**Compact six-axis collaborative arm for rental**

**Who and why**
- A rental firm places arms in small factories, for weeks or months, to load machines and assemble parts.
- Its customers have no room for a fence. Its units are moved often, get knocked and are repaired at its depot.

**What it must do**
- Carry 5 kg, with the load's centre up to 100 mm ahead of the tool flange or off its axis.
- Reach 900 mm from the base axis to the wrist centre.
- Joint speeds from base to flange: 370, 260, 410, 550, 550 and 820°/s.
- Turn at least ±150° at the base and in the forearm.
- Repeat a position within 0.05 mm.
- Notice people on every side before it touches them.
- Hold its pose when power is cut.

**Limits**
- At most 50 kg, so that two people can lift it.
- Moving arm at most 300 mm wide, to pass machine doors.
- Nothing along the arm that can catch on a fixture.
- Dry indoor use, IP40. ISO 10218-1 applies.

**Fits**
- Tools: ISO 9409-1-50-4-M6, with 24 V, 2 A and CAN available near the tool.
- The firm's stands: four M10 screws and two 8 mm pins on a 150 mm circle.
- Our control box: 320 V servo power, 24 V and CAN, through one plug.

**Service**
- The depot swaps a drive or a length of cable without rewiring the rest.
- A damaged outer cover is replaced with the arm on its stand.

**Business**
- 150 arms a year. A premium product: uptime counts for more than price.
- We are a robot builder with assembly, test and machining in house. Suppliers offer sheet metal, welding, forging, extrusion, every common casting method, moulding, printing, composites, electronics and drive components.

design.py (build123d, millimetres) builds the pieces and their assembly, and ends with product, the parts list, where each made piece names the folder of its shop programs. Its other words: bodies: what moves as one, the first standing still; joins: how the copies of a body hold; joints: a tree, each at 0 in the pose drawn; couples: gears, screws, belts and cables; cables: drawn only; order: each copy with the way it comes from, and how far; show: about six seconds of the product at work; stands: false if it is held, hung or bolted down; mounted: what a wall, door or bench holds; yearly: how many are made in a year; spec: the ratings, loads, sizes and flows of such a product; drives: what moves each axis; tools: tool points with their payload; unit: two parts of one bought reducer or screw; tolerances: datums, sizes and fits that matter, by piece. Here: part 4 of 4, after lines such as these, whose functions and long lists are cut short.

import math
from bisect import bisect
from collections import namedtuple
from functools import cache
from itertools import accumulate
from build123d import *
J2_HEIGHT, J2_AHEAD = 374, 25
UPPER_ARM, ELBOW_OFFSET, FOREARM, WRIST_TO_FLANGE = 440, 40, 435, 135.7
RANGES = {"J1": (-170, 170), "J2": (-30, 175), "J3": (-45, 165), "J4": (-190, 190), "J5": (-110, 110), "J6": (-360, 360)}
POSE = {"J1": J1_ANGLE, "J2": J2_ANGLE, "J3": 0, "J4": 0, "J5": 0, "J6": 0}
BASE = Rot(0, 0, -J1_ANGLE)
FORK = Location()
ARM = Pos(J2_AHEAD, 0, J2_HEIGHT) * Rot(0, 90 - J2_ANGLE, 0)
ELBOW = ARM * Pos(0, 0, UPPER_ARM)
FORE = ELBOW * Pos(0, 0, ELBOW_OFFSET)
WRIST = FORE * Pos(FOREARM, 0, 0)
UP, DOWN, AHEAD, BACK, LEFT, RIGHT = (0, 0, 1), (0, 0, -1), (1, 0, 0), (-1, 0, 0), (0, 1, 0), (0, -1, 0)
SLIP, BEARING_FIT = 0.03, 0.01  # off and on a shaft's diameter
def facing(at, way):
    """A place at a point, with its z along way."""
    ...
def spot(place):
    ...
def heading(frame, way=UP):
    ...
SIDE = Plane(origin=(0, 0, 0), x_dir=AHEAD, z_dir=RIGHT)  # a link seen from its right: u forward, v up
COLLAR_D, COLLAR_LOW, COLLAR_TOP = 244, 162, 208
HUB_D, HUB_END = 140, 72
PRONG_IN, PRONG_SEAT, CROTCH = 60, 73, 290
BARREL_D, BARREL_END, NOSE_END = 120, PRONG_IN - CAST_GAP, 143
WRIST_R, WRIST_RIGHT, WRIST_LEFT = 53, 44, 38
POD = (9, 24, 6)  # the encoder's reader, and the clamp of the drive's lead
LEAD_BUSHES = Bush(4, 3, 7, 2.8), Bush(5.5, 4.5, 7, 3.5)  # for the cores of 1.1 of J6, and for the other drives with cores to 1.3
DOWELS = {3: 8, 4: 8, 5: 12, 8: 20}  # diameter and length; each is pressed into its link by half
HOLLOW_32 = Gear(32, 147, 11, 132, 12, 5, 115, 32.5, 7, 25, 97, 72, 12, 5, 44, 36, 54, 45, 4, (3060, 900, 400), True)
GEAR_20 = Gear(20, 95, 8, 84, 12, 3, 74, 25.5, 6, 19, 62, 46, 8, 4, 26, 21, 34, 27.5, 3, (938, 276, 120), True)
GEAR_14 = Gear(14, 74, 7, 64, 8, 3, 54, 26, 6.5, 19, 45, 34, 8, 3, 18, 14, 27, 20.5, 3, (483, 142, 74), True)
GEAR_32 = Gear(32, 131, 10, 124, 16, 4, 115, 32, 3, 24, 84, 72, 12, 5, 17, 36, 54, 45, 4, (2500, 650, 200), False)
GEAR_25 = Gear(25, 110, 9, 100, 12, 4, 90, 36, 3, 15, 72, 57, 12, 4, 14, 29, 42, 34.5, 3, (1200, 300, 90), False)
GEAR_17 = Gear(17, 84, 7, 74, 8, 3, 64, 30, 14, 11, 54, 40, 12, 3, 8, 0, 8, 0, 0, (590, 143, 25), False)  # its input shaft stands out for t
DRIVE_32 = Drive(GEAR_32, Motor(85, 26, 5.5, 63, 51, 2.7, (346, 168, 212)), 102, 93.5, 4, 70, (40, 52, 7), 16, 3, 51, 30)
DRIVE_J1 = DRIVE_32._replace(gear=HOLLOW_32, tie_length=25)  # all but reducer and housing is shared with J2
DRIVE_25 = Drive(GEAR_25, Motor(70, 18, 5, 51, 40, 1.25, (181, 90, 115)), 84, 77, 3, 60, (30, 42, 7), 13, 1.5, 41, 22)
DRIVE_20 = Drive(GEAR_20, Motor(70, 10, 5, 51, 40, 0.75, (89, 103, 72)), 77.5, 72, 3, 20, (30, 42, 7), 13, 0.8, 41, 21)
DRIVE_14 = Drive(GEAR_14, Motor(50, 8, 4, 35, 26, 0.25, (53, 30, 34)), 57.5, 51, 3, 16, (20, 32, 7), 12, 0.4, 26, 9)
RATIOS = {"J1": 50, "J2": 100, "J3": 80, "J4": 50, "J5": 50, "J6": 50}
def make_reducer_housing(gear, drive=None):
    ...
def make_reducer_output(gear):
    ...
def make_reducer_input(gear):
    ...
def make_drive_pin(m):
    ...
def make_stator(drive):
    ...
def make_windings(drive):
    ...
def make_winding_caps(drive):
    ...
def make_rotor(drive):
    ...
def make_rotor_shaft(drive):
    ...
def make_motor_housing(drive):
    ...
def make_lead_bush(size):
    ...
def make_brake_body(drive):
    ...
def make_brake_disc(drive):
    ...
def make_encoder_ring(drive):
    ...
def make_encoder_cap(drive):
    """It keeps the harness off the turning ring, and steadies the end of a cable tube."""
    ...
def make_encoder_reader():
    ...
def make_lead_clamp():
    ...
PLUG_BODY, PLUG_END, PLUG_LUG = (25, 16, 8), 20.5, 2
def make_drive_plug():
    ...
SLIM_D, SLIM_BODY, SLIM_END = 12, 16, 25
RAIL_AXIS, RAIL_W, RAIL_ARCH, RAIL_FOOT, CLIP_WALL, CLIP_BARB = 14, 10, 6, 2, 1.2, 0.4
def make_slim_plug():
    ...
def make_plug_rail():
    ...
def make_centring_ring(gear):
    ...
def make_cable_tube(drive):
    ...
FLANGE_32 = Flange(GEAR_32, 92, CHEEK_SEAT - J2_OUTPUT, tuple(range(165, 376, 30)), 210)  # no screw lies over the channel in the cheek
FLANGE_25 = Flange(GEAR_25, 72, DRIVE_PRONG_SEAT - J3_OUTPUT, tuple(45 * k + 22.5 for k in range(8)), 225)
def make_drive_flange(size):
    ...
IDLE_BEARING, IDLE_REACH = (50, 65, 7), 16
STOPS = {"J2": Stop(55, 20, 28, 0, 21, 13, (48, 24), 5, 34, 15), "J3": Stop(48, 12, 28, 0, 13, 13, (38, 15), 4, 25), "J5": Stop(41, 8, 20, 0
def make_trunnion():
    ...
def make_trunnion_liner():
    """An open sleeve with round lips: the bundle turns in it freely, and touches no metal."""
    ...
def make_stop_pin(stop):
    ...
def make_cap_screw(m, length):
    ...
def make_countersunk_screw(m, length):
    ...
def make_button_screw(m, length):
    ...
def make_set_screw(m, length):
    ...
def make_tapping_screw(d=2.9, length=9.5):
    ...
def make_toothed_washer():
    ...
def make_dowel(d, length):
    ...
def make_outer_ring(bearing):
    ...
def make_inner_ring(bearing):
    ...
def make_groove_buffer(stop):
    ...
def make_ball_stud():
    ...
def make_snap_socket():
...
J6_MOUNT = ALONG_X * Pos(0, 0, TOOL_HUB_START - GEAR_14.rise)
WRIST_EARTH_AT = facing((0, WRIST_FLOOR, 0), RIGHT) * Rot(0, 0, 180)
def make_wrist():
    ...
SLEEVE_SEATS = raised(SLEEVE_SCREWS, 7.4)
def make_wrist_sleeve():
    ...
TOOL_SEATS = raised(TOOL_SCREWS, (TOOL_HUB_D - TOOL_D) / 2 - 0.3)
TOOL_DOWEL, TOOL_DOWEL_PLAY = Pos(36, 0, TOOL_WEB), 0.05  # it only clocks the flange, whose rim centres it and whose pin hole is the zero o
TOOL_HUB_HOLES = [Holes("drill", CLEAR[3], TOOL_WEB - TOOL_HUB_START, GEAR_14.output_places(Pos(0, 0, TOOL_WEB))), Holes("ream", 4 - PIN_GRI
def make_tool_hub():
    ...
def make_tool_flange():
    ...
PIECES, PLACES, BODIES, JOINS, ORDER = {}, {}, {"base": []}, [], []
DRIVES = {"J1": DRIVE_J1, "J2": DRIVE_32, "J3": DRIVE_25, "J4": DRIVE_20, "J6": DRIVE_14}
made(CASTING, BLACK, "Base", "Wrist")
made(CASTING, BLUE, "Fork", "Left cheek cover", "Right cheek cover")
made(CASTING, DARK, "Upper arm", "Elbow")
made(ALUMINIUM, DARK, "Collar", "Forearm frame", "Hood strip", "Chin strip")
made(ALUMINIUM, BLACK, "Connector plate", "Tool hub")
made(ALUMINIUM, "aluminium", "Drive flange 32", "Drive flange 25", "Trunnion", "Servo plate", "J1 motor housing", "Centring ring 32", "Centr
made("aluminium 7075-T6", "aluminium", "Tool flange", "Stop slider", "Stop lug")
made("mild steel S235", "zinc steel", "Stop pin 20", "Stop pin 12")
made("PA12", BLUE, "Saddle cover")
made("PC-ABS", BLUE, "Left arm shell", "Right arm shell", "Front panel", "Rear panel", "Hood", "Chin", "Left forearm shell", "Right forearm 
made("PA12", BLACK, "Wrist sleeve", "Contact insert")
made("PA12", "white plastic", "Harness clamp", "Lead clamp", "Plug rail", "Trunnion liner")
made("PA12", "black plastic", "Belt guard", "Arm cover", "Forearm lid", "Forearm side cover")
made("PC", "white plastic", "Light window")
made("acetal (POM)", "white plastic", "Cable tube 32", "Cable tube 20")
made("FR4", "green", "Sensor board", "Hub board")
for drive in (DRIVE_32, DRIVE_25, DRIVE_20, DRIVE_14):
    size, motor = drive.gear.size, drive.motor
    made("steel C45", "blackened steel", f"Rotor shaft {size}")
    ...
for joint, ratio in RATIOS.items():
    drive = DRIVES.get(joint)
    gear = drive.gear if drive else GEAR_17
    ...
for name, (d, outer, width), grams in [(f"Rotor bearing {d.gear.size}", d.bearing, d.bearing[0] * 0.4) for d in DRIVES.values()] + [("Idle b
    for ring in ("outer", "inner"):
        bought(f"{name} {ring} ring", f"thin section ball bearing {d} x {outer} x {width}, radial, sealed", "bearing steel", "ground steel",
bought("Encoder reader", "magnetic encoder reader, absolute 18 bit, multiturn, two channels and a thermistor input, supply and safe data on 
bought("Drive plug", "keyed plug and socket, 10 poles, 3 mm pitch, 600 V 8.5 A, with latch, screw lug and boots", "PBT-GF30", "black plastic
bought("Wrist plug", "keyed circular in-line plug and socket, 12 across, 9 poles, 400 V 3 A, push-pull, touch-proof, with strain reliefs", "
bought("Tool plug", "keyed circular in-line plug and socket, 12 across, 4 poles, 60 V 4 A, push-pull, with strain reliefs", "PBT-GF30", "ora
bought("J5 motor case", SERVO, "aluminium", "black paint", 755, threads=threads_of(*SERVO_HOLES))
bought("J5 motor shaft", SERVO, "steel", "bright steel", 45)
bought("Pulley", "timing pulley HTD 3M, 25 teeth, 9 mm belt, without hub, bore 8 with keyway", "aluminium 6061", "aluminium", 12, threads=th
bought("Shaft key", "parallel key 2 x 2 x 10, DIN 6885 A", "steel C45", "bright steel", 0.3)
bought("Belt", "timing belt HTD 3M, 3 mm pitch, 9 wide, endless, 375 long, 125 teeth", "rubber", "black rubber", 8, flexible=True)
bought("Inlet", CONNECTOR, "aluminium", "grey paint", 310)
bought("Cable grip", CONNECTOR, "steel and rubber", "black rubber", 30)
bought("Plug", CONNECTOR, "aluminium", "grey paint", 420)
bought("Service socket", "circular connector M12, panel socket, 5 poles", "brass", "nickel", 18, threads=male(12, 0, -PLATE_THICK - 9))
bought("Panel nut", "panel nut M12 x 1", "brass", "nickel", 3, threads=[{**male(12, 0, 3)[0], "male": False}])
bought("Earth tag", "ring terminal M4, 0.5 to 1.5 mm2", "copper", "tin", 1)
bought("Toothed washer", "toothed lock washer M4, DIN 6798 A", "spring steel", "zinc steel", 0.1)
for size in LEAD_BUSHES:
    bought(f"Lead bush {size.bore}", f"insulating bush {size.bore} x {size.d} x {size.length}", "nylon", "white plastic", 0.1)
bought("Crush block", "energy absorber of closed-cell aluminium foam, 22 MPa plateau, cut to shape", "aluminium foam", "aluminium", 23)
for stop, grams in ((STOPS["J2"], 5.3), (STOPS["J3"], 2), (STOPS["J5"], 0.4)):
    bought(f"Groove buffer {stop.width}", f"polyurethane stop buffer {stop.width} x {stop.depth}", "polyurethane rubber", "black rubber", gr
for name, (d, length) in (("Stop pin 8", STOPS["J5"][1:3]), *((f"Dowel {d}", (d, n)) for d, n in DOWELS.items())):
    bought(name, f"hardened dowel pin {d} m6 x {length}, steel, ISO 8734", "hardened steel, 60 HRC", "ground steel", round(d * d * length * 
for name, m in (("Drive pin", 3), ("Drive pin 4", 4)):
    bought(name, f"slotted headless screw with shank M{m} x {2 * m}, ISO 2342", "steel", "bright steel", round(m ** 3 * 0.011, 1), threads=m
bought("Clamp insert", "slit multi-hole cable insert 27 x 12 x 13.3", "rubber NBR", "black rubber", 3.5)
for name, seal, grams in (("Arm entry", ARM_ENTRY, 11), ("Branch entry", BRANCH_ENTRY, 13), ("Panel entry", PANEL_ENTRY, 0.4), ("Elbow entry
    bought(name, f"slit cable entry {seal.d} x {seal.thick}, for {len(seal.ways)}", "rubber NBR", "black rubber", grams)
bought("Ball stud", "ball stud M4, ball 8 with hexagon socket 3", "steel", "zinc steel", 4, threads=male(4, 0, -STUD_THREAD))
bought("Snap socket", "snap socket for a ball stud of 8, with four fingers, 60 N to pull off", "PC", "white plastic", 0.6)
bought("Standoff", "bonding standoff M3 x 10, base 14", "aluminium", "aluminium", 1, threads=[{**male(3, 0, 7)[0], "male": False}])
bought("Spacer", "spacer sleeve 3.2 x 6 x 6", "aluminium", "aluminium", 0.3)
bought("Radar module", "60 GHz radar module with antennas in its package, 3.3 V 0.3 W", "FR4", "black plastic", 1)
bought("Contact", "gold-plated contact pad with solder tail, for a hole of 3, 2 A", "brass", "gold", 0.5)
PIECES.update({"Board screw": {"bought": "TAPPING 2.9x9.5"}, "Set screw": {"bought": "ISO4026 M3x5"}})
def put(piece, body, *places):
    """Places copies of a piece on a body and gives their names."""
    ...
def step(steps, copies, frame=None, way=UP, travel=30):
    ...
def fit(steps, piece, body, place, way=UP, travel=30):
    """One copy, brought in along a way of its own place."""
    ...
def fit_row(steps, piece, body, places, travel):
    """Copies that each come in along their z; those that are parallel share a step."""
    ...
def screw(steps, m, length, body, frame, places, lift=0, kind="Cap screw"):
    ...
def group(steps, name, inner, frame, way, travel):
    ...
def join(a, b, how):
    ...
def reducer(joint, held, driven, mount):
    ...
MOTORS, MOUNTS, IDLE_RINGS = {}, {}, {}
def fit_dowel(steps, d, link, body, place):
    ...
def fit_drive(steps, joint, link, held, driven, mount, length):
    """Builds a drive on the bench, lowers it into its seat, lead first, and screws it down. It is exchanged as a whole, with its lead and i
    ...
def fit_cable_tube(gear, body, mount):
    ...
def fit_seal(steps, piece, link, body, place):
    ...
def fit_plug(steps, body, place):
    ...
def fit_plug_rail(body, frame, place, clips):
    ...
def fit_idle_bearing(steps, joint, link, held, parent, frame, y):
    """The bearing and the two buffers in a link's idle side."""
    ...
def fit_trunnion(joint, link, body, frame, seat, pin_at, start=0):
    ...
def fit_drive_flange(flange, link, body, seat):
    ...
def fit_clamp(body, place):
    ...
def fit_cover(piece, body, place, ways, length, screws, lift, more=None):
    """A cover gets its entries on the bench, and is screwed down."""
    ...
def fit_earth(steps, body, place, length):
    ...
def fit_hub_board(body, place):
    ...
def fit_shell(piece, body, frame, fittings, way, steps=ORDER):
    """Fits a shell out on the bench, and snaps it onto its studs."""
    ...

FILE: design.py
def fit_strips(steps, piece, end, seats):
    for side in (-1, 1):
        fit(steps, piece, "elbow", ELBOW * Location(SIDE.offset(end if side < 0 else -end - STRIP_THICK)), (0, 0, -side), 10)
        screw(steps, 4, 10, "elbow", ELBOW, seats[side], STRIP_THICK, "Button screw")


def fit_contacts(bench, cover):
    floor = FORE * INSERT_AT * Pos(0, 0, -INSERT_SUNK)
    insert = fit(bench, "Contact insert", "forearm", floor, UP, 14)
    join(insert, cover, "glue")
    for contact in fit_row(bench, "Contact", "forearm", [floor * at for at in CONTACTS], 12):
        join(contact, insert, "glue")


# base
step(ORDER, put("Base", "base", BASE))
plate, bench = BASE * PLATE_AT, []
step(bench, put("Connector plate", "base", plate))
step(bench, [put(piece, "base", plate * INLET_AT)[0] for piece in ("Inlet", "Cable grip", "Plug")], plate, UP, 50)
screw(bench, 4, 8, "base", plate * INLET_AT, INLET_SCREWS, 4)
fit(bench, "Service socket", "base", plate * SERVICE_AT, UP, 20)
fit(bench, "Panel nut", "base", plate * SERVICE_AT * Pos(0, 0, -PLATE_THICK - 3), DOWN, 12)
fit_earth(bench, "base", plate * EARTH_AT * Rot(180, 0, 0), 6)
fit_plug(bench, "base", plate * J1_PLUG_AT)
group(ORDER, "connector plate", bench, plate, UP, 50)
screw(ORDER, 4, 12, "base", plate, PLATE_SCREWS, PLATE_THICK)
fit_dowel(ORDER, 8, "Base-1", "base", BASE * COLLAR_DOWEL)
fit(ORDER, "Collar", "base", BASE)
fit(ORDER, "Stop slider", "base", BASE * STEP_AT, UP, 40)
middle = BASE * STEP_AT * Pos(0, 0, -(TRACK_DEEP + TRACK_PLAY) / 2)
for block_name in step(ORDER, put("Crush block", "base", middle, middle * Rot(180, 0, 0)), BASE, UP, 40):
    join(block_name, "Collar-1", "glue")
fit(ORDER, "Stop keeper", "base", BASE * STEP_AT)
screw(ORDER, 6, 45, "base", BASE * STEP_AT, KEEPER_SCREWS, KEEPER_THICK)
screw(ORDER, 6, 40, "base", BASE, [at for at in COLLAR_HOLES[0].places if at.position.X < 0])
fit_drive(ORDER, "J1", "Collar-1", "base", "fork", BASE * J1_MOUNT, 25)
PLACES["J1 reducer output"] = [FORK * J1_MOUNT]

# fork
fit_cable_tube(HOLLOW_32, "fork", FORK * J1_MOUNT)
bench = []
step(bench, put("Fork", "fork", FORK))
fit(bench, "Stop lug", "fork", FORK * J1_LUG_AT, DOWN, 10)
screw(bench, 4, 12, "fork", FORK * J1_LUG_AT, LUG_SCREWS, kind="Countersunk screw")
group(ORDER, "fork", bench, FORK, UP, 30)
screw(ORDER, 5, 18, "fork", FORK, HOLLOW_32.output_places(FORK_PAD_AT))
fit(ORDER, "Saddle cover", "fork", FORK, UP, 240)
screw(ORDER, 3, 10, "fork", FORK, SADDLE_SCREWS, 4)

# upper arm
bench = []
step(bench, put("Upper arm", "upper arm", ARM))
fit_drive(bench, "J2", "Upper arm-1", "upper arm", "fork", ARM * J2_MOUNT, 20)
PLACES["J2 reducer output"] = [FORK * Pos(J2_AHEAD, 0, J2_HEIGHT) * J2_MOUNT]
fit_idle_bearing(bench, "J2", "Upper arm-1", "upper arm", "fork", ARM, HUB_END)
group(ORDER, "upper arm", bench, FORK, UP, 160)
fit_drive_flange(FLANGE_32, "Fork-1", "fork", FORK * J2_RIGHT)
fit_trunnion("J2", "Fork-1", "fork", FORK, J2_LEFT, J2_PIN_AT)
fit_clamp("fork", FORK * FORK_CLAMP_AT)
for at in FORK_EARTHS:
    fit_earth(ORDER, "fork", FORK * at, 10)

# elbow
bench = []
step(bench, put("Elbow", "elbow", ELBOW))
clamp = ELBOW * ELBOW_CLAMP_AT  # it goes in through the seat of J3, over the elbow's length of harness
fit(bench, "Clamp insert", "elbow", ELBOW * ELBOW_INSERT_AT, DOWN, 130)
bench.append({"put": put("Harness clamp", "elbow", clamp), "path": [heading(clamp, move) for move in ((0, 0, 20), (0, -15, 0), (0, 0, 110))]})
screw(bench, 4, 10, "elbow", clamp, CLAMP_SCREWS, CLAMP_FOOT)
fit_drive(bench, "J3", "Elbow-1", "elbow", "upper arm", ELBOW * J3_MOUNT, 16)
fit_drive(bench, "J4", "Elbow-1", "elbow", "forearm", ELBOW * J4_MOUNT, 20)
fit_idle_bearing(bench, "J3", "Elbow-1", "elbow", "upper arm", ELBOW, BARREL_END)
fit_seal(bench, "Elbow entry", "Elbow-1", "elbow", ELBOW * ELBOW_WAY)
fit_earth(bench, "elbow", ELBOW * ELBOW_EARTH_AT, 8)
fit_strips(bench, "Chin strip", KEEL_END, KEEL_SEATS)
fit_shell("Chin", "elbow", ELBOW, CHIN, DOWN, steps=bench)
screw(bench, 3, 10, "elbow", ELBOW, skirt_screws("Chin"), kind="Countersunk screw")
group(ORDER, "elbow", bench, ARM, UP, 210)
fit_drive_flange(FLANGE_25, "Upper arm-1", "upper arm", ARM * J3_RIGHT)
fit_trunnion("J3", "Upper arm-1", "upper arm", ARM, J3_LEFT, J3_PIN_AT)
for piece, at in zip(("Arm entry", "Branch entry", "Panel entry", "Panel entry"), ARM_ENTRIES + PANEL_WAYS):
    fit_seal(ORDER, piece, "Upper arm-1", "upper arm", ARM * at)
for at in ARM_PLUGS.values():
    fit_plug(ORDER, "upper arm", ARM * at)
fit_plug_rail("upper arm", ARM, ARM_RAIL_AT, ARM_CLIPS)
for at in ARM_EARTHS:
    fit_earth(ORDER, "upper arm", ARM * at, 10)
fit_clamp("upper arm", ARM * ARM_CLAMP_AT)
fit_hub_board("upper arm", ARM * ARM_HUB_AT)

# forearm
fit_cable_tube(GEAR_20, "forearm", ELBOW * J4_MOUNT)
fit(ORDER, "Forearm frame", "forearm", FORE, AHEAD, 20)
screw(ORDER, 4, 16, "forearm", FORE, GEAR_20.output_places(J4_INSIDE))
MOUNTS["J5"] = ("forearm", FORE * J5_MOUNT)
ORDER.append({"put": reducer("J5", "forearm", "wrist", FORE * J5_MOUNT), "path": [heading(FORE, (0, -45, 0)), heading(FORE, (0, 0, 100))]})
screw(ORDER, 3, 16, "forearm", FORE, GEAR_17.flange_places(J5_LEFT))

# wrist
bench = []
step(bench, put("Wrist", "wrist", WRIST))
fit_earth(bench, "wrist", WRIST * WRIST_EARTH_AT, 6)
fit_idle_bearing(bench, "J5", "Wrist-1", "wrist", "forearm", WRIST, -WRIST_RIGHT)
ORDER += [{"group": "wrist", "steps": bench}, {"put": ["@wrist"], "path": [heading(WRIST, (0, -2.5, 0)), heading(WRIST, (120, 0, 0))]}]
screw(ORDER, 3, 10, "wrist", WRIST, GEAR_17.output_places(facing((0, WRIST_FLOOR, 0), RIGHT)))
fit_trunnion("J5", "Forearm frame-1", "forearm", FORE, J5_RIGHT, J5_PIN_AT, 30)
fit_drive(ORDER, "J6", "Wrist-1", "wrist", "flange", WRIST * J6_MOUNT, 20)
fit(ORDER, "Wrist sleeve", "wrist", WRIST * ALONG_X, UP, 70)
screw(ORDER, 3, 12, "wrist", WRIST, SLEEVE_SEATS, kind="Countersunk screw")
fit(ORDER, "Tool hub", "flange", WRIST * ALONG_X)
screw(ORDER, 3, 10, "flange", WRIST * ALONG_X, TOOL_HUB_HOLES[0].places)
fit_dowel(ORDER, 4, "Tool hub-1", "flange", WRIST * ALONG_X * TOOL_DOWEL)
fit(ORDER, "Tool flange", "flange", WRIST * ALONG_X)
screw(ORDER, 4, 12, "flange", WRIST * ALONG_X, TOOL_SEATS, kind="Countersunk screw")

# J5 motor and belt, over the hub board
fit_hub_board("forearm", FORE * FORE_HUB_AT)
servo, plate, bench = FORE * SERVO_AT, FORE * SERVO_PLATE_AT, []
MOTORS["J5"] = step(bench, put("J5 motor case", "forearm", servo) + put("J5 motor shaft", "J5 motor", servo))
fit(bench, "Servo plate", "forearm", plate, UP, 40)
screw(bench, 4, 10, "forearm", plate, SERVO_PLATE_HOLES[0].places, kind="Countersunk screw")
group(ORDER, "J5 motor", bench, servo, UP, 140)
screw(ORDER, 4, 12, "forearm", plate, SERVO_SLOTS, SERVO_PLATE_THICK)
for body_name, key, x in (("J5 motor", servo * SERVO_KEY_AT, SERVO_X), ("J5 rotor", FORE * J5_MOUNT * J5_KEY_AT, FOREARM)):
    wheel = FORE * facing((x, BELT_Y, 0), LEFT)
    fit(ORDER, "Shaft key", body_name, key, BACK, 5)
    fit(ORDER, "Pulley", body_name, wheel)
    fit_row(ORDER, "Set screw", body_name, [wheel * at for at in PULLEY_SCREWS], 8)
ORDER.append({"put": put("Belt", "forearm", FORE * facing((SERVO_X, BELT_Y, 0), LEFT)), "in_place": "wound"})  # it is endless, and laid on while the motor is slack in its slots
fit(ORDER, "Belt guard", "forearm", plate, UP, 40)
screw(ORDER, 4, 10, "forearm", plate, GUARD_SCREWS, CLAMP_FOOT)
fit_clamp("forearm", FORE * FORE_CLAMP_AT)
fit_clamp("forearm", FORE * COIL_CLAMP_AT)
fit_plug_rail("forearm", FORE, FORE_RAIL_AT, FORE_CLIPS)
for at in FORE_EARTHS:
    fit_earth(ORDER, "forearm", FORE * at, 8)

# covers
fit_cover("Arm cover", "upper arm", ARM * ARM_COVER_AT, [ARM_COVER_WAY], 10, ARM_COVER_SCREWS, 4)
fit_cover("Forearm side cover", "forearm", FORE * SIDE_COVER_AT, [TOWER_WAY], 10, SIDE_COVER_SCREWS, 4, fit_contacts)
screw(ORDER, 4, 8, "forearm", FORE * SIDE_COVER_AT, [SIDE_COVER_EAR], CLAMP_FOOT)
fit_cover("Forearm lid", "forearm", FORE * LID_AT, LID_WAYS, 8, LID_SCREWS, COVER_WALL)
for side, piece in ((-1, "Right cheek cover"), (1, "Left cheek cover")):
    fit(ORDER, piece, "fork", FORK, (0, side, 0), 40)
    screw(ORDER, 3, 10, "fork", FORK, CHEEK_SCREWS[side] + FOOT_SCREWS[side], 4)
fit_shell("Hood", "elbow", ELBOW, HOOD, UP)
screw(ORDER, 3, 10, "elbow", ELBOW, skirt_screws("Hood"), kind="Countersunk screw")
fit_strips(ORDER, "Hood strip", RIDGE_END, STRIP_SEATS)
fit_shell("Front panel", "upper arm", ARM, FRONT_PANEL, AHEAD)
fit_shell("Rear panel", "upper arm", ARM, REAR_PANEL, BACK)
fit_shell("Left arm shell", "upper arm", ARM, LEFT_SHELL, LEFT)
fit_shell("Right arm shell", "upper arm", ARM, RIGHT_SHELL, RIGHT)
fit_shell("Left forearm shell", "forearm", FORE, LEFT_FORE, LEFT)
fit_shell("Right forearm shell", "forearm", FORE, RIGHT_FORE, RIGHT)


# ---------------------------------------------------------------- harness
# The harness is made up in lengths that part where the arm does: inlet to upper arm, upper arm to forearm, and the lead of each drive. Their plugs and tags pass every tube and liner.
# The greased cores slide in their sleeves, so the thickest, the pair of 2.2, sets the limit: at 800 degrees a metre it is strained like a robot cable of 10 at its rated 180.
# Nothing holds the bundle between two clamps. Free lengths: J1 430 for 170 degrees each way; J2 375 for 103; J3 147 for 105; J4 580, with the coil, for 190; J5 240 for 110.
FRAMES = {"base": BASE, "fork": FORK, "upper arm": ARM, "elbow": ELBOW, "forearm": FORE, "wrist": WRIST}
CABLES = []


def via(body, *corners):
    return [(body, (FRAMES[body] * Pos(*c)).position) for c in corners]


def abreast(body, corners, lane):
    """One lane of a flat bundle that runs through corners and lies across the link's x."""
    points, out = [Vector(c) for c in corners], []
    normals = [Vector(AHEAD).cross(b - a).normalized() for a, b in zip(points, points[1:])]
    for p, a, b in zip(points, normals[:1] + normals, normals + normals[-1:]):
        out.append(tuple(p + Vector(lane[0], 0, 0) + (a + b) * (lane[1] / (1 + a.dot(b)))))
    return via(body, *out)


def cable(d, corners, finish="black rubber"):
    """A cable through corners (body, point), each rounded to a little over three diameters."""
    points = [p for _, p in corners]
    runs = [b - a for a, b in zip(points, points[1:])]
    ways = [r.normalized() for r in runs]
    wanted = [0, *(3.4 * d * math.tan(math.radians(a.get_angle(b)) / 2) + 0.5 for a, b in zip(ways, ways[1:])), 0]
    share = [min(1, 0.97 * r.length / max(a + b, 0.01)) for r, a, b in zip(runs, wanted, wanted[1:])]
    through = [(corners[0][0], points[0], ways[0])]
    for k in range(1, len(points) - 1):
        back = wanted[k] * min(share[k - 1], share[k])
        through += [(corners[k][0], points[k] - ways[k - 1] * back, ways[k - 1]), (corners[k][0], points[k] + ways[k] * back, ways[k])]
    through.append((corners[-1][0], points[-1], ways[-1]))
    CABLES.append({"d": d, "finish": finish, "through": [[b, [round(v, 2) for v in p], [round(v, 4) for v in w]] for b, p, w in through]})


def board_port(body, board, k):
    """From the mouth of a sensor board's socket outward."""
    x, y = BOARD_PORTS[k]
    return via(body, *(spot(board * Pos(x, y - out, 2)) for out in (0, 16)))


def hub_port(body, hub, k, rise=14):
    return via(body, *(spot(hub * Pos(*HUB_PORTS[k], SPACER + BOARD_THICK + up)) for up in (0.5, rise)))


def along(body, place, *corners):
    return via(body, *(spot(place * Pos(*c)) for c in corners))


def through_clamp(body, clamp, name, before, after):
    return along(body, clamp * lane_at(name), (0, before, 0), (0, after, 0))


def plug_end(body, plug, way, out=14):
    """From one of a plug's boots outward."""
    return along(body, plug, *((way * (PLUG_END + run), 0, PLUG_BODY[2] / 2) for run in (0, out)))


def slim_end(body, clip, way, out=8):
    return along(body, clip, *((way * (SLIM_END + run), 0, 0) for run in (0, out)))


def tag_end(body, tag, out=7):
    return along(body, tag, (14, 0, 2.5), (14 + out, 0, 2.5))


def drive_lead(joint, out, aside=0, up=0):
    """From the mouth of a drive's lead clamp outward."""
    held, mount = MOUNTS[joint]
    d, mouth, high = DRIVES[joint], -POD[0] / 2, CABLE_D[joint] / 2 + 0.1
    return [(held, (mount * d.gear.motor_at * d.clamp_at * Pos(*c)).position) for c in ((mouth - 1, 0, high), (mouth - out, aside, high + up))]


def to_cheek(name):
    """From the inlet through J1 to the outside of the left cheek."""
    lane = a, r = LANES[name]
    z = INLET_WAYS[name]
    return via("base", (-139, 28, z), (-104, 28, z), (a, r, 36 + z / 4), (a, r, 100)) + abreast("fork", [(0, 0, 190), (0, 0, 238), (0, 94.25, 238), (16, 94.25, 281)], lane)[:-1]


def up_the_neck(lane):
    return abreast("upper arm", [(0, 72, 0), (0, 55.5, 0), (0, 55, 44), (-6, 42, 76), (-8, 12, 150), (0, 12, ARM_WINDOW_Z), (0, 60, ARM_WINDOW_Z)], lane)[1:-1]


def from_fork(name, rise):
    """Through the fork's clamp and the J2 trunnion, up the neck, out at the window and by rise over the deck."""
    across, deep = LANES[name]
    return (through_clamp("fork", FORK_CLAMP_AT, name, 14, -12) + abreast("fork", [(16, 94.25, 309), (23, 99, 334), (25, 99, J2_HEIGHT), (25, 74, J2_HEIGHT)], LANES[name])[1:-1]
            + up_the_neck(LANES[name]) + via("upper arm", (across, PRONG_SEAT + rise, ARM_WINDOW_Z + deep)))


def through_j3(name, before=14):
    """Through the prong's clamp, to the mouth of the J3 trunnion."""
    return through_clamp("upper arm", ARM_CLAMP_AT, name, before, -13) + abreast("upper arm", [(0, 79.25, 360), (0, 87, 392), (0, 87, UPPER_ARM), (0, 58, UPPER_ARM)], LANES[name])[1:-1]


def through_j4(name):
    """Through the elbow's clamp, along J4, round the coil, and through the clamp in the forearm's right wall."""
    (_, y, z), (across, deep) = spot(ALONG_X * J4_WAYS[name]), LANES[name]
    r, x = COIL_R - deep, COIL_X + across
    coil = [(x + COIL_PITCH * turn / 360, r * math.sin(math.radians(turn)), -r * math.cos(math.radians(turn))) for turn in range(120, 421, 30)]
    over = spot(COIL_CLAMP_AT * lane_at(name))
    return (through_clamp("elbow", ELBOW_INSERT_AT, name, ELBOW_CLAMP_R + deep, -24) + via("elbow", (28, y, ELBOW_OFFSET + z), (70, y, ELBOW_OFFSET + z))
            + via("forearm", (150, y, z), (x, y, z), (x, y, -r - 3), (x + 3, r + 6, -r - 3), *coil, (over[0] - 4, r, 0), (over[0], r, over[2]), (over[0], -FRAME_RIGHT - 15, over[2])))


def through_j5(name, z):
    """Through the clamp on the prong and the J5 trunnion."""
    return through_clamp("forearm", FORE_CLAMP_AT, name, 14, -12) + via("forearm", (385, -71, z), (FOREARM, -71, z)) + via("wrist", (0, -22, z))

def lay_harness():
    arm, fore, green, orange, purple = "upper arm", "forearm", "green plastic", "orange plastic", "purple plastic"
    d, back = CABLE_D, lambda corners: corners[::-1]
    # from the inlet to each plug, and from there to the drive
    j1_plug = PLATE_AT * J1_PLUG_AT
    cable(d["J1"], via("base", (-139, 28, INLET_WAYS["J1"]), (-92, 28, INLET_WAYS["J1"]), (-100, -3, 122)) + back(plug_end("base", j1_plug, 1, 22)))
    cable(d["J1"], plug_end("base", j1_plug, -1, 22) + via("base", (-92, -12, 40)) + back(drive_lead("J1", 40)))
    cable(d["J2"], to_cheek("J2") + from_fork("J2", 18) + via(arm, (26, 91, 221)) + back(plug_end(arm, ARM_PLUGS["J2"], -1, 21.5)))
    x, z = J2_LEAD_WAY[0], ARM_WINDOW_Z - J2_LEAD_WAY[1]
    cable(d["J2"], plug_end(arm, ARM_PLUGS["J2"], 1, 19) + via(arm, (-55.5, 91, 233), (x, 91, z), (x, 24, z), (-24, 20, 180), (-24, 24, 110)) + back(drive_lead("J2", 22)))
    cable(d["J3"], to_cheek("J3") + from_fork("J3", 24) + back(plug_end(arm, ARM_PLUGS["J3"], 1, 14)))
    cable(d["J3"], plug_end(arm, ARM_PLUGS["J3"], -1, 15) + through_j3("J3", 21) + via("elbow", (-5.6, 34, -2.6), (2, 33, -36), (-24, 32, -41), (-46, 27, -23)) + back(drive_lead("J3", 11.5, 4, 0.5)))
    for name, clip in ARM_CLIPS.items():
        cable(d[name], to_cheek(name) + from_fork(name, RAIL_AXIS + 1) + back(slim_end(arm, clip, 1)), orange if name == "tool" else "black rubber")
    cable(d["J4"], slim_end(arm, ARM_CLIPS["J4"], -1) + through_j3("J4") + via("elbow", (-5.6, 33, 2.6), (2, 30, 44), (18, 14, 66)) + back(drive_lead("J4", 13, 0, 12)))
    for name, clip in FORE_CLIPS.items():
        cable(d[name], slim_end(arm, ARM_CLIPS[name], -1) + through_j3(name) + through_j4(name) + back(slim_end(fore, clip, -1, 5 if name == "tool" else 11)), orange if name == "tool" else "black rubber")
    cable(d["J5"], slim_end(fore, FORE_CLIPS["J5"], 1, 17) + along(fore, SERVO_AT * SERVO_OUTLET, (16.5, 0, 0), (0, 0, 0)))
    cable(d["J6"], slim_end(fore, FORE_CLIPS["J6"], 1, 5) + through_j5("J6", 4) + via("wrist", (-22, 2, 6), (-20, 6, -32)) + back(drive_lead("J6", 20, 0, 4)))
    # the tool lead's last length has a loop, so that the side cover lifts off before it is unplugged; its cores are drawn as one, to one of the contacts
    cable(BRANCH_D, slim_end(fore, FORE_CLIPS["tool"], 1, 16) + via(fore, (326, -78.5, -2), (310, -78.5, -24), (332, -78.5, -36), (340, -78.5, -8), (352, -78, 0), (362, -66, 0))
          + along(fore, SIDE_COVER_AT * TOWER_WAY, (0, 0, -17), (0, 0, 6), (0, 1.6, 14.2)), orange)
    # the sensor bus
    cable(d["bus"], to_cheek("bus") + from_fork("bus", 22) + back(hub_port(arm, ARM_HUB_AT, 6, 15)), purple)
    cable(d["bus"], hub_port(arm, ARM_HUB_AT, 3, 15) + via(arm, (14, 96, 215), (14, 96, 280), (0, 96, 304)) + through_j3("bus") + through_j4("bus")
          + via(fore, (256, -75, 36), (316, -75, 36), (324, -75, 14), (324, -24, 14)) + back(hub_port(fore, FORE_HUB_AT, 6, 40)), purple)
    cable(BRANCH_D, via("base", (-139, 28, 116), (-120, 28, 116), (-120, -26, 100), (-143, -26, 100)), "grey plastic")  # service socket
    # earth: each wire has a tag and a screw of its own at both ends, save where it starts at the inlet
    cable(d["earth"], via("base", (-139, 28, 98), (-120, 28, 98), (-120, -26, 88), (-149, -26, 84), (-149, -26, 64)), green)
    cable(d["earth"], to_cheek("earth") + back(tag_end("fork", FORK_EARTHS[0], 12)), green)
    cable(d["earth"], tag_end("fork", FORK_EARTHS[1], 9) + via("fork", (5.8, 96, 259)) + from_fork("earth", 23) + via(arm, (-38, 96, 270), (-52, 90, 305)) + back(tag_end(arm, ARM_EARTHS[0], 5)), green)
    cable(d["earth"], tag_end(arm, ARM_EARTHS[1], 9) + via(arm, (-34, 90, 322)) + through_j3("earth", 20) + through_j4("earth") + via(fore, (210, -70, 12)) + back(tag_end(fore, FORE_EARTHS[0])), green)
    cable(d["earth"], tag_end(arm, ARM_EARTHS[2], 9) + through_j3("elbow earth", 20) + via("elbow", (-10.2, 36, -1.7), (-34, 34, 20)) + along("elbow", ELBOW_WAY, (-2, 0, -32), (-2, 0, 18))
          + via("elbow", (30, 26, 104)) + back(tag_end("elbow", ELBOW_EARTH_AT, 12)), green)
    cable(d["earth"], tag_end(fore, FORE_EARTHS[1], 18) + through_j5("earth", -4) + via("wrist", (-34, -4, -6)) + back(tag_end("wrist", WRIST_EARTH_AT * Rot(0, -12, 0), 14)), green)

    # the cores of each drive's lead, from its clamp to the windings, the brake coil, the earth tag and the encoder
    for joint, drive in DRIVES.items():
        held, mount = MOUNTS[joint]
        on_back = lambda *corners: [(held, (mount * drive.gear.motor_at * drive.back * Pos(*c)).position) for c in corners]
        r, wide, reader = drive.lead_r, drive.ring / 2 + 3.4, drive.reader_at.position.X
        cable(drive.bush.wires, on_back((-r, (drive.bush.wires - drive.bush.bore) / 2.2, 0), (-r, (drive.bush.wires - drive.bush.bore) / 2.2, drive.brake_end - drive.bearing_top)), "red plastic")  # three phases, the earth lead of the stack, the thermistor
        cable(1, on_back((-r, 1.9, 0), (-r, 1.9, 6 - drive.brake)), "blue plastic")
        cable(1.3, on_back((-r, -12, 4), (-r, -14.5, 4), (-16.5, -r, 4), (-14, -r, 3.5)), green)
        cable(2.2, on_back((reader, -12, 4.5), (reader, -18, 6), (0.4 * wide, -wide - 6, 7), (-0.4 * wide, -wide - 6, 7), (-r, -18, 6.5), (-r, -12, 4.8)), "grey plastic")

    # branches of the sensor bus
    hood, chin, right, left = (f.boards + f.bonded for f in (HOOD, CHIN, RIGHT_FORE, LEFT_FORE))
    branch = lambda *parts: cable(BRANCH_D, [c for part in parts for c in part], "grey plastic")
    out, into = board_port, lambda *port: board_port(*port)[::-1]
    inward = lambda k, far: along(arm, ARM_ENTRIES[0], (*BRANCH_WAYS[k], 23), (*BRANCH_WAYS[k], -far))
    branch(hub_port(arm, ARM_HUB_AT, 2, 31), into(arm, LEFT_SHELL.boards[0], 1))
    branch(out(arm, LEFT_SHELL.boards[0], 0), via(arm, (8, 112, 378)), into(arm, LEFT_SHELL.boards[1], 1))
    branch(hub_port(arm, ARM_HUB_AT, 5, 13), inward(1, 34), along(arm, ARM_ENTRIES[1], (0, 0, -30), (0, 0, 26)), into(arm, RIGHT_SHELL.boards[0], 0))
    branch(out(arm, RIGHT_SHELL.boards[0], 1), via(arm, (8, -112, 378)), into(arm, RIGHT_SHELL.boards[1], 0))
    branch(hub_port(arm, ARM_HUB_AT, 1, 16), inward(2, 64), via(arm, (20, 0, 224), (48, 0, 224), (50, 34, 212)), into(arm, FRONT_PANEL.boards[0], 1))
    branch(hub_port(arm, ARM_HUB_AT, 4, 13), inward(0, 36), via(arm, (-50, 0, 214), (-89, 0, 214), (-92, -34, 202)), into(arm, REAR_PANEL.boards[0], 1))
    branch(hub_port(arm, ARM_HUB_AT, 0, 16), via(arm, (-24, 97, 250), (-2, 97, 300)), through_j3("J2"), via("elbow", (5.6, 38, -2.6), (-28, 35, 16)), along("elbow", ELBOW_WAY, (1.8, 0, -32), (1.8, 0, 22)),
           via("elbow", (-6, -16, 106)), into("elbow", hood[0], 1))
    branch(out("elbow", hood[0], 0), via("elbow", (-52, -38, 110)), into("elbow", hood[1], 1))
    branch(out("elbow", hood[1], 0), via("elbow", (-118, -36, 20), (-124, 9, -25)), into("elbow", chin[1], 1))
    branch(out("elbow", chin[1], 0), via("elbow", (-112, -38, -50), (-74, -38, -90), (-58, -3, -101), (-10, 9, -103)), into("elbow", chin[0], 1))
    branch(hub_port(fore, FORE_HUB_AT, 4, 86), via(fore, (262, -44, 62)), into(fore, right[1], 0))
    branch(out(fore, right[1], 1), via(fore, (288, -70, 62), (302, -93, 34)), into(fore, right[0], 1))
    branch(hub_port(fore, FORE_HUB_AT, 5, 86), via(fore, (310, 30, 57), (290, 68, 50), (186, 68, 48), (182, 74, 9)), into(fore, left[0], 1))
    branch(out(fore, left[0], 0), via(fore, (186, 70, -24), (186, 58, -54), (222, -30, -58)), into(fore, left[1], 1))


lay_harness()

if __name__ == "__main__":
    assembly = Compound(children=[
        *[at * make_base() for at in PLACES["Base"]],  # Base
        *[at * make_connector_plate() for at in PLACES["Connector plate"]],  # Connector plate
        *[at * make_inlet() for at in PLACES["Inlet"]],  # Inlet
        *[at * make_cable_grip() for at in PLACES["Cable grip"]],  # Cable grip
        *[at * make_plug() for at in PLACES["Plug"]],  # Plug
        *[at * make_service_socket() for at in PLACES["Service socket"]],  # Service socket
        *[at * make_panel_nut() for at in PLACES["Panel nut"]],  # Panel nut
        *[at * make_earth_tag() for at in PLACES["Earth tag"]],  # Earth tag
        *[at * make_toothed_washer() for at in PLACES["Toothed washer"]],  # Toothed washer
        *[at * make_collar() for at in PLACES["Collar"]],  # Collar
        *[at * make_reducer_housing(HOLLOW_32, DRIVE_J1) for at in PLACES["J1 reducer housing"]],  # J1 reducer housing
        *[at * make_reducer_output(HOLLOW_32) for at in PLACES["J1 reducer output"]],  # J1 reducer output
        *[at * make_reducer_input(HOLLOW_32) for at in PLACES["J1 reducer input"]],  # J1 reducer input
        *[at * make_rotor_shaft(DRIVE_32) for at in PLACES["Rotor shaft 32"]],  # Rotor shaft 32
        *[at * make_drive_pin(3) for at in PLACES["Drive pin"]],  # Drive pin
        *[at * make_rotor(DRIVE_32) for at in PLACES["Rotor 32"]],  # Rotor 32
        *[at * make_motor_housing(DRIVE_32) for at in PLACES["Motor housing 32"]],  # Motor housing 32
        *[at * make_stator(DRIVE_32) for at in PLACES["Stator 32"]],  # Stator 32
        *[at * make_windings(DRIVE_32) for at in PLACES["Windings 32"]],  # Windings 32
        *[at * make_outer_ring(DRIVE_32.bearing) for at in PLACES["Rotor bearing 32 outer ring"]],  # Rotor bearing 32 outer ring
        *[at * make_inner_ring(DRIVE_32.bearing) for at in PLACES["Rotor bearing 32 inner ring"]],  # Rotor bearing 32 inner ring
        *[at * make_brake_body(DRIVE_32) for at in PLACES["Brake body 32"]],  # Brake body 32
        *[at * make_brake_disc(DRIVE_32) for at in PLACES["Brake disc 32"]],  # Brake disc 32
        *[at * make_encoder_ring(DRIVE_32) for at in PLACES["Encoder ring 32"]],  # Encoder ring 32
        *[at * make_encoder_reader() for at in PLACES["Encoder reader"]],  # Encoder reader
        *[at * make_drive_plug() for at in PLACES["Drive plug"]],  # Drive plug
        *[at * make_encoder_cap(DRIVE_32) for at in PLACES["Encoder cap 32"]],  # Encoder cap 32
        *[at * make_cable_tube(DRIVE_J1) for at in PLACES["Cable tube 32"]],  # Cable tube 32
        *[at * make_fork() for at in PLACES["Fork"]],  # Fork
        *[at * make_saddle() for at in PLACES["Saddle cover"]],  # Saddle cover
        *[at * make_upper_arm() for at in PLACES["Upper arm"]],  # Upper arm
        *[at * make_reducer_housing(GEAR_32, DRIVE_32) for at in PLACES["J2 reducer housing"]],  # J2 reducer housing
        *[at * make_reducer_output(GEAR_32) for at in PLACES["J2 reducer output"]],  # J2 reducer output
        *[at * make_reducer_input(GEAR_32) for at in PLACES["J2 reducer input"]],  # J2 reducer input
        *[at * make_outer_ring(IDLE_BEARING) for at in PLACES["Idle bearing outer ring"]],  # Idle bearing outer ring
        *[at * make_inner_ring(IDLE_BEARING) for at in PLACES["Idle bearing inner ring"]],  # Idle bearing inner ring
        *[at * make_trunnion() for at in PLACES["Trunnion"]],  # Trunnion
        *[at * make_harness_clamp() for at in PLACES["Harness clamp"]],  # Harness clamp
        *[at * make_elbow() for at in PLACES["Elbow"]],  # Elbow
        *[at * make_reducer_housing(GEAR_25, DRIVE_25) for at in PLACES["J3 reducer housing"]],  # J3 reducer housing
        *[at * make_reducer_output(GEAR_25) for at in PLACES["J3 reducer output"]],  # J3 reducer output
        *[at * make_reducer_input(GEAR_25) for at in PLACES["J3 reducer input"]],  # J3 reducer input
        *[at * make_rotor_shaft(DRIVE_25) for at in PLACES["Rotor shaft 25"]],  # Rotor shaft 25
        *[at * make_rotor(DRIVE_25) for at in PLACES["Rotor 25"]],  # Rotor 25
        *[at * make_motor_housing(DRIVE_25) for at in PLACES["Motor housing 25"]],  # Motor housing 25
        *[at * make_stator(DRIVE_25) for at in PLACES["Stator 25"]],  # Stator 25
        *[at * make_windings(DRIVE_25) for at in PLACES["Windings 25"]],  # Windings 25
        *[at * make_outer_ring(DRIVE_25.bearing) for at in PLACES["Rotor bearing 25 outer ring"]],  # Rotor bearing 25 outer ring
        *[at * make_inner_ring(DRIVE_25.bearing) for at in PLACES["Rotor bearing 25 inner ring"]],  # Rotor bearing 25 inner ring
        *[at * make_brake_body(DRIVE_25) for at in PLACES["Brake body 25"]],  # Brake body 25
        *[at * make_brake_disc(DRIVE_25) for at in PLACES["Brake disc 25"]],  # Brake disc 25
        *[at * make_encoder_ring(DRIVE_25) for at in PLACES["Encoder ring 25"]],  # Encoder ring 25
        *[at * make_encoder_cap(DRIVE_25) for at in PLACES["Encoder cap 25"]],  # Encoder cap 25
        *[at * make_reducer_housing(GEAR_20, DRIVE_20) for at in PLACES["J4 reducer housing"]],  # J4 reducer housing
        *[at * make_reducer_output(GEAR_20) for at in PLACES["J4 reducer output"]],  # J4 reducer output
        *[at * make_reducer_input(GEAR_20) for at in PLACES["J4 reducer input"]],  # J4 reducer input
        *[at * make_rotor_shaft(DRIVE_20) for at in PLACES["Rotor shaft 20"]],  # Rotor shaft 20
        *[at * make_rotor(DRIVE_20) for at in PLACES["Rotor 20"]],  # Rotor 20
        *[at * make_motor_housing(DRIVE_20) for at in PLACES["Motor housing 20"]],  # Motor housing 20
        *[at * make_stator(DRIVE_20) for at in PLACES["Stator 20"]],  # Stator 20
        *[at * make_windings(DRIVE_20) for at in PLACES["Windings 20"]],  # Windings 20
        *[at * make_outer_ring(DRIVE_20.bearing) for at in PLACES["Rotor bearing 20 outer ring"]],  # Rotor bearing 20 outer ring
        *[at * make_inner_ring(DRIVE_20.bearing) for at in PLACES["Rotor bearing 20 inner ring"]],  # Rotor bearing 20 inner ring
        *[at * make_brake_body(DRIVE_20) for at in PLACES["Brake body 20"]],  # Brake body 20
        *[at * make_brake_disc(DRIVE_20) for at in PLACES["Brake disc 20"]],  # Brake disc 20
        *[at * make_encoder_ring(DRIVE_20) for at in PLACES["Encoder ring 20"]],  # Encoder ring 20
        *[at * make_encoder_cap(DRIVE_20) for at in PLACES["Encoder cap 20"]],  # Encoder cap 20
        *[at * make_ball_stud() for at in PLACES["Ball stud"]],  # Ball stud
        *[at * make_chin() for at in PLACES["Chin"]],  # Chin
        *[at * make_snap_socket() for at in PLACES["Snap socket"]],  # Snap socket
        *[at * make_standoff() for at in PLACES["Standoff"]],  # Standoff
        *[at * make_sensor_board() for at in PLACES["Sensor board"]],  # Sensor board
        *[at * make_radar_module() for at in PLACES["Radar module"]],  # Radar module
        *[at * make_spacer() for at in PLACES["Spacer"]],  # Spacer
        *[at * make_hub_board() for at in PLACES["Hub board"]],  # Hub board
        *[at * make_cable_tube(DRIVE_20) for at in PLACES["Cable tube 20"]],  # Cable tube 20
        *[at * make_forearm_frame() for at in PLACES["Forearm frame"]],  # Forearm frame
        *[at * make_reducer_housing(GEAR_17) for at in PLACES["J5 reducer housing"]],  # J5 reducer housing
        *[at * make_reducer_output(GEAR_17) for at in PLACES["J5 reducer output"]],  # J5 reducer output
        *[at * make_reducer_input(GEAR_17) for at in PLACES["J5 reducer input"]],  # J5 reducer input
        *[at * make_wrist() for at in PLACES["Wrist"]],  # Wrist
        *[at * make_reducer_housing(GEAR_14, DRIVE_14) for at in PLACES["J6 reducer housing"]],  # J6 reducer housing
        *[at * make_reducer_output(GEAR_14) for at in PLACES["J6 reducer output"]],  # J6 reducer output
        *[at * make_reducer_input(GEAR_14) for at in PLACES["J6 reducer input"]],  # J6 reducer input
        *[at * make_rotor_shaft(DRIVE_14) for at in PLACES["Rotor shaft 14"]],  # Rotor shaft 14
        *[at * make_rotor(DRIVE_14) for at in PLACES["Rotor 14"]],  # Rotor 14
        *[at * make_motor_housing(DRIVE_14) for at in PLACES["Motor housing 14"]],  # Motor housing 14
        *[at * make_stator(DRIVE_14) for at in PLACES["Stator 14"]],  # Stator 14
        *[at * make_windings(DRIVE_14) for at in PLACES["Windings 14"]],  # Windings 14
        *[at * make_outer_ring(DRIVE_14.bearing) for at in PLACES["Rotor bearing 14 outer ring"]],  # Rotor bearing 14 outer ring
        *[at * make_inner_ring(DRIVE_14.bearing) for at in PLACES["Rotor bearing 14 inner ring"]],  # Rotor bearing 14 inner ring
        *[at * make_brake_body(DRIVE_14) for at in PLACES["Brake body 14"]],  # Brake body 14
        *[at * make_brake_disc(DRIVE_14) for at in PLACES["Brake disc 14"]],  # Brake disc 14
        *[at * make_encoder_ring(DRIVE_14) for at in PLACES["Encoder ring 14"]],  # Encoder ring 14
        *[at * make_encoder_cap(DRIVE_14) for at in PLACES["Encoder cap 14"]],  # Encoder cap 14
        *[at * make_wrist_sleeve() for at in PLACES["Wrist sleeve"]],  # Wrist sleeve
        *[at * make_tool_hub() for at in PLACES["Tool hub"]],  # Tool hub
        *[at * make_tool_flange() for at in PLACES["Tool flange"]],  # Tool flange
        *[at * make_servo_case() for at in PLACES["J5 motor case"]],  # J5 motor case
        *[at * make_servo_shaft() for at in PLACES["J5 motor shaft"]],  # J5 motor shaft
        *[at * make_servo_plate() for at in PLACES["Servo plate"]],  # Servo plate
        *[at * make_pulley() for at in PLACES["Pulley"]],  # Pulley
        *[at * make_belt() for at in PLACES["Belt"]],  # Belt
        *[at * make_belt_guard() for at in PLACES["Belt guard"]],  # Belt guard
        *[at * make_cheek_cover(-1) for at in PLACES["Right cheek cover"]],  # Right cheek cover
        *[at * make_cheek_cover(1) for at in PLACES["Left cheek cover"]],  # Left cheek cover
        *[at * make_hood() for at in PLACES["Hood"]],  # Hood
        *[at * make_window() for at in PLACES["Light window"]],  # Light window
        *[at * make_hood_strip() for at in PLACES["Hood strip"]],  # Hood strip
        *[at * make_chin_strip() for at in PLACES["Chin strip"]],  # Chin strip
        *[at * make_front_panel() for at in PLACES["Front panel"]],  # Front panel
        *[at * make_rear_panel() for at in PLACES["Rear panel"]],  # Rear panel
        *[at * make_forearm_shell(1) for at in PLACES["Left forearm shell"]],  # Left forearm shell
        *[at * make_forearm_shell(-1) for at in PLACES["Right forearm shell"]],  # Right forearm shell
        *[at * make_contact_insert() for at in PLACES["Contact insert"]],  # Contact insert
        *[at * make_contact() for at in PLACES["Contact"]],  # Contact
        *[at * make_motor_housing(DRIVE_J1) for at in PLACES["J1 motor housing"]],  # J1 motor housing
        *[at * make_drive_pin(4) for at in PLACES["Drive pin 4"]],  # Drive pin 4
        *[at * make_winding_caps(DRIVE_32) for at in PLACES["Winding caps 32"]],  # Winding caps 32
        *[at * make_winding_caps(DRIVE_25) for at in PLACES["Winding caps 25"]],  # Winding caps 25
        *[at * make_winding_caps(DRIVE_20) for at in PLACES["Winding caps 20"]],  # Winding caps 20
        *[at * make_winding_caps(DRIVE_14) for at in PLACES["Winding caps 14"]],  # Winding caps 14
        *[at * make_lead_clamp() for at in PLACES["Lead clamp"]],  # Lead clamp
        *[at * make_centring_ring(HOLLOW_32) for at in PLACES["Centring ring 32"]],  # Centring ring 32
        *[at * make_centring_ring(GEAR_20) for at in PLACES["Centring ring 20"]],  # Centring ring 20
        *[at * make_groove_buffer(STOPS["J2"]) for at in PLACES["Groove buffer 21"]],  # Groove buffer 21
        *[at * make_dowel(3, DOWELS[3]) for at in PLACES["Dowel 3"]],  # Dowel 3
        *[at * make_dowel(4, DOWELS[4]) for at in PLACES["Dowel 4"]],  # Dowel 4
        *[at * make_dowel(5, DOWELS[5]) for at in PLACES["Dowel 5"]],  # Dowel 5
        *[at * make_dowel(8, DOWELS[8]) for at in PLACES["Dowel 8"]],  # Dowel 8
        *[at * make_shaft_key() for at in PLACES["Shaft key"]],  # Shaft key
        *[at * make_clamp_insert() for at in PLACES["Clamp insert"]],  # Clamp insert
        *[at * make_seal(ARM_ENTRY) for at in PLACES["Arm entry"]],  # Arm entry
        *[at * make_seal(BRANCH_ENTRY) for at in PLACES["Branch entry"]],  # Branch entry
        *[at * make_seal(PANEL_ENTRY) for at in PLACES["Panel entry"]],  # Panel entry
        *[at * make_seal(ELBOW_ENTRY) for at in PLACES["Elbow entry"]],  # Elbow entry
        *[at * make_lead_bush(LEAD_BUSHES[0]) for at in PLACES["Lead bush 3"]],  # Lead bush 3
        *[at * make_lead_bush(LEAD_BUSHES[1]) for at in PLACES["Lead bush 4.5"]],  # Lead bush 4.5
        *[at * make_drive_flange(FLANGE_32) for at in PLACES["Drive flange 32"]],  # Drive flange 32
        *[at * make_drive_flange(FLANGE_25) for at in PLACES["Drive flange 25"]],  # Drive flange 25
        *[at * make_stop_slider() for at in PLACES["Stop slider"]],  # Stop slider
        *[at * make_crush_block() for at in PLACES["Crush block"]],  # Crush block
        *[at * make_stop_keeper() for at in PLACES["Stop keeper"]],  # Stop keeper
        *[at * make_stop_lug() for at in PLACES["Stop lug"]],  # Stop lug
        *[at * make_stop_pin(STOPS["J2"]) for at in PLACES["Stop pin 20"]],  # Stop pin 20
        *[at * make_stop_pin(STOPS["J3"]) for at in PLACES["Stop pin 12"]],  # Stop pin 12
        *[at * make_dowel(*STOPS["J5"][1:3]) for at in PLACES["Stop pin 8"]],  # Stop pin 8
        *[at * make_groove_buffer(STOPS["J3"]) for at in PLACES["Groove buffer 13"]],  # Groove buffer 13
        *[at * make_groove_buffer(STOPS["J5"]) for at in PLACES["Groove buffer 9"]],  # Groove buffer 9
        *[at * make_trunnion_liner() for at in PLACES["Trunnion liner"]],  # Trunnion liner
        *[at * make_plug_rail() for at in PLACES["Plug rail"]],  # Plug rail
        *[at * make_slim_plug() for at in PLACES["Wrist plug"]],  # Wrist plug
        *[at * make_slim_plug() for at in PLACES["Tool plug"]],  # Tool plug
        *[at * make_arm_cover() for at in PLACES["Arm cover"]],  # Arm cover
        *[at * make_forearm_lid() for at in PLACES["Forearm lid"]],  # Forearm lid
        *[at * make_side_cover() for at in PLACES["Forearm side cover"]],  # Forearm side cover
        *[at * make_arm_shell(1) for at in PLACES["Left arm shell"]],  # Left arm shell
        *[at * make_arm_shell(-1) for at in PLACES["Right arm shell"]],  # Right arm shell
        *[at * make_set_screw(3, SET_SCREW) for at in PLACES["Set screw"]],  # Set screw
        *[at * make_cap_screw(3, 8) for at in PLACES["Cap screw M3x8"]],  # Cap screw M3x8
        *[at * make_cap_screw(4, 20) for at in PLACES["Cap screw M4x20"]],  # Cap screw M4x20
        *[at * make_cap_screw(6, 45) for at in PLACES["Cap screw M6x45"]],  # Cap screw M6x45
        *[at * make_countersunk_screw(4, 10) for at in PLACES["Countersunk screw M4x10"]],  # Countersunk screw M4x10
        *[at * make_countersunk_screw(5, 12) for at in PLACES["Countersunk screw M5x12"]],  # Countersunk screw M5x12
        *[at * make_cap_screw(3, 6) for at in PLACES["Cap screw M3x6"]],  # Cap screw M3x6
        *[at * make_cap_screw(3, 10) for at in PLACES["Cap screw M3x10"]],  # Cap screw M3x10
        *[at * make_cap_screw(3, 12) for at in PLACES["Cap screw M3x12"]],  # Cap screw M3x12
        *[at * make_cap_screw(3, 16) for at in PLACES["Cap screw M3x16"]],  # Cap screw M3x16

        *[at * make_cap_screw(3, 20) for at in PLACES["Cap screw M3x20"]],  # Cap screw M3x20
        *[at * make_cap_screw(3, 60) for at in PLACES["Cap screw M3x60"]],  # Cap screw M3x60
        *[at * make_cap_screw(4, 6) for at in PLACES["Cap screw M4x6"]],  # Cap screw M4x6
        *[at * make_cap_screw(4, 8) for at in PLACES["Cap screw M4x8"]],  # Cap screw M4x8
        *[at * make_cap_screw(4, 10) for at in PLACES["Cap screw M4x10"]],  # Cap screw M4x10
        *[at * make_cap_screw(4, 12) for at in PLACES["Cap screw M4x12"]],  # Cap screw M4x12
        *[at * make_cap_screw(4, 14) for at in PLACES["Cap screw M4x14"]],  # Cap screw M4x14
        *[at * make_cap_screw(4, 16) for at in PLACES["Cap screw M4x16"]],  # Cap screw M4x16
        *[at * make_cap_screw(4, 25) for at in PLACES["Cap screw M4x25"]],  # Cap screw M4x25
        *[at * make_cap_screw(4, 70) for at in PLACES["Cap screw M4x70"]],  # Cap screw M4x70
        *[at * make_cap_screw(5, 16) for at in PLACES["Cap screw M5x16"]],  # Cap screw M5x16
        *[at * make_cap_screw(5, 18) for at in PLACES["Cap screw M5x18"]],  # Cap screw M5x18
        *[at * make_cap_screw(5, 25) for at in PLACES["Cap screw M5x25"]],  # Cap screw M5x25
        *[at * make_cap_screw(6, 40) for at in PLACES["Cap screw M6x40"]],  # Cap screw M6x40
        *[at * make_countersunk_screw(3, 10) for at in PLACES["Countersunk screw M3x10"]],  # Countersunk screw M3x10
        *[at * make_countersunk_screw(3, 12) for at in PLACES["Countersunk screw M3x12"]],  # Countersunk screw M3x12
        *[at * make_countersunk_screw(4, 12) for at in PLACES["Countersunk screw M4x12"]],  # Countersunk screw M4x12
        *[at * make_button_screw(4, 10) for at in PLACES["Button screw M4x10"]],  # Button screw M4x10
        *[at * make_tapping_screw() for at in PLACES["Board screw"]],  # Board screw
    ])


def hinge(name, on, moves, place, way, **more):
    return {"name": name, "type": "hinge", "on": on, "moves": moves, "at": spot(place), "axis": heading(place, way), **more}


AXES = [("J1", "base", "fork", FORK, UP), ("J2", "fork", "upper arm", ARM, RIGHT), ("J3", "upper arm", "elbow", ELBOW, RIGHT),
        ("J4", "elbow", "forearm", FORE, AHEAD), ("J5", "forearm", "wrist", WRIST, RIGHT), ("J6", "wrist", "flange", WRIST, AHEAD)]
# The sealed hollow input of J4 drags 0.36 N m, so its motor of 0.75 gives (0.75 - 0.36) x 50 x 0.9 = 17.5 N m; 5 kg held 100 mm out ask 12.8.
# Rated for the others: motor x ratio x efficiency (0.7; J2 and J3 0.65; J5 0.69 with its belt), within the reducer's largest average torque (108, 216, 87, 34, 26, 6.9 N m).
RATINGS = {"J1": (94, 210, 370), "J2": (175, 333, 260), "J3": (65, 137, 410), "J4": (17.5, 49, 550), "J5": (16.5, 34, 550), "J6": (6.9, 18, 820)}  # N m rated and peak, degrees a second


def fits(datum, *features):
    """A piece's seating face, and its close round faces: a point on each, and its band."""
    return {"general": "ISO 2768-mK", "datums": [list(datum), list(features[0][0])], "features": [{"at": list(at), "size": band} for at, band in features]}


REGISTER_Z, J1_FLANGE_Z = (COLLAR_LOW + BASE_TOP) / 2, HOLLOW_32.depth + HOLLOW_32.stub - HOLLOW_32.lift
TOLERANCES = {
    "Base": fits((COLLAR_PCD / 2, 0, BASE_TOP), ((BASE_SPIGOT / 2 - SLIP, 0, REGISTER_Z), "h7")),
    "Collar": fits((COLLAR_PCD / 2, 0, BASE_TOP), ((BASE_SPIGOT / 2, 0, REGISTER_Z), "H7"), ((HOLLOW_32.seat_d / 2, 0, (BASE_TOP + J1_SEAT) / 2), "H7")),
    "J1 motor housing": fits((HOLLOW_32.flange / 2 - 1, 0, J1_FLANGE_Z), (((HOLLOW_32.seat_d - SLIP) / 2, 0, J1_FLANGE_Z - 5), "h7"))}

product = {
    "name": "Mantis six-axis robot arm",
    "yearly": 150,
    "pieces": PIECES,
    "bodies": BODIES,
    "joins": JOINS,
    "joints": [hinge(name, on, moves, place, way, range=[end - POSE[name] for end in RANGES[name]]) for name, on, moves, place, way in AXES]
    + [hinge(f"{name} rotor", held, f"{name} rotor", mount, UP) for name, (held, mount) in MOUNTS.items()]
    + [hinge("J5 motor", "forearm", "J5 motor", FORE * SERVO_AT, DOWN)],
    "couples": [{"follows": f"{name} rotor", "drive": name, "ratio": ratio if name in ("J2", "J3") else -ratio, "between": [f"{name} reducer input-1", f"{name} reducer output-1"], "unit": True} for name, ratio in RATIOS.items()]
    + [{"follows": "J5 motor", "drive": "J5 rotor", "between": ["Pulley-1", "Pulley-2"], "belt": "Belt-1"}],
    "drives": [{"joint": name, "by": MOTORS[name], "rated": rated, "peak": peak, "speed": speed, "brake": True} for name, (rated, peak, speed) in RATINGS.items()],
    "tools": [{"on": "Tool flange-1", "at": spot(WRIST * Pos(WRIST_TO_FLANGE, 0, 0)), "payload_kg": 5}],
    # All supplies come from the control box (230 V mains) through the rear plug; its stop button removes torque on two channels and drops the brakes.
    # 320 V link, one servo amplifier an axis: J1 3.2 A (limited to 7.1 A), J2 3.2 A (6.1 A), J3 2.1 A (4.4 A), J4 1.05 A (2 A), J5 1.2 A (2.5 A), J6 0.5 A (1.1 A).
    # 24 V 3 A for the six brakes, an output each. Each encoder is fed by its amplifier over one screened pair, which also carries both of its channels and the motor's thermistor.
    # An axis takes nine poles of the inlet (three phases, earth, the brake pair, the encoder pair and its screen), sensor bus and tool lead four each: 62 of 64.
    # 24 V 1 A and a CAN pair run to the hub boards in the upper arm and the forearm, and on, over a resettable fuse for each branch, to 14 sensor boards with their lamps.
    # Both hubs are the same board, so the forearm's has spare sockets; a hub's lamp is for service, with the cover off.
    # The tool contacts have an isolated 24 V 2 A output, limited and off until a tool is enabled, and an isolated CAN channel, both in the control box.
    # Earth: wires from the inlet to connector plate, fork, upper arm, elbow, forearm frame and wrist, with a tag and a screw for each end; each axis's earth core ends, with the stator's lead, on a screw of its drive.
    "cables": CABLES,
    "order": ORDER,
    "show": [
        {"move": {"J1": -70, "J2": -45, "J3": -15, "J5": -47}, "seconds": 1.2},
        {"move": {"J2": -62, "J3": -8, "J5": -37, "J6": 90}, "seconds": 0.7},
        {"move": {"J2": -25, "J3": 5, "J5": -87}, "seconds": 0.7},
        {"move": {"J1": 100, "J4": 90, "J5": 60, "J6": -180}, "seconds": 1.4},
        {"move": {"J2": -55, "J3": 30, "J4": 0, "J5": -82, "J6": 180}, "seconds": 1},
        {"move": {"J1": 0, "J2": 0, "J3": 0, "J5": 0, "J6": 0}, "seconds": 1.3}],
    "tolerances": TOLERANCES,
    "stands": False,
    "mounted": ["Base-1"],
    # The shells snap on and are open on their inner sides. They hold only the lacquered 24 V sensor boards and their fused branches.
    "spec": {"grams": 44500, "ip": 40, "mates": [["Tool flange-1", "PCD 50"], ["Base-1", "PCD 150"]]},
}
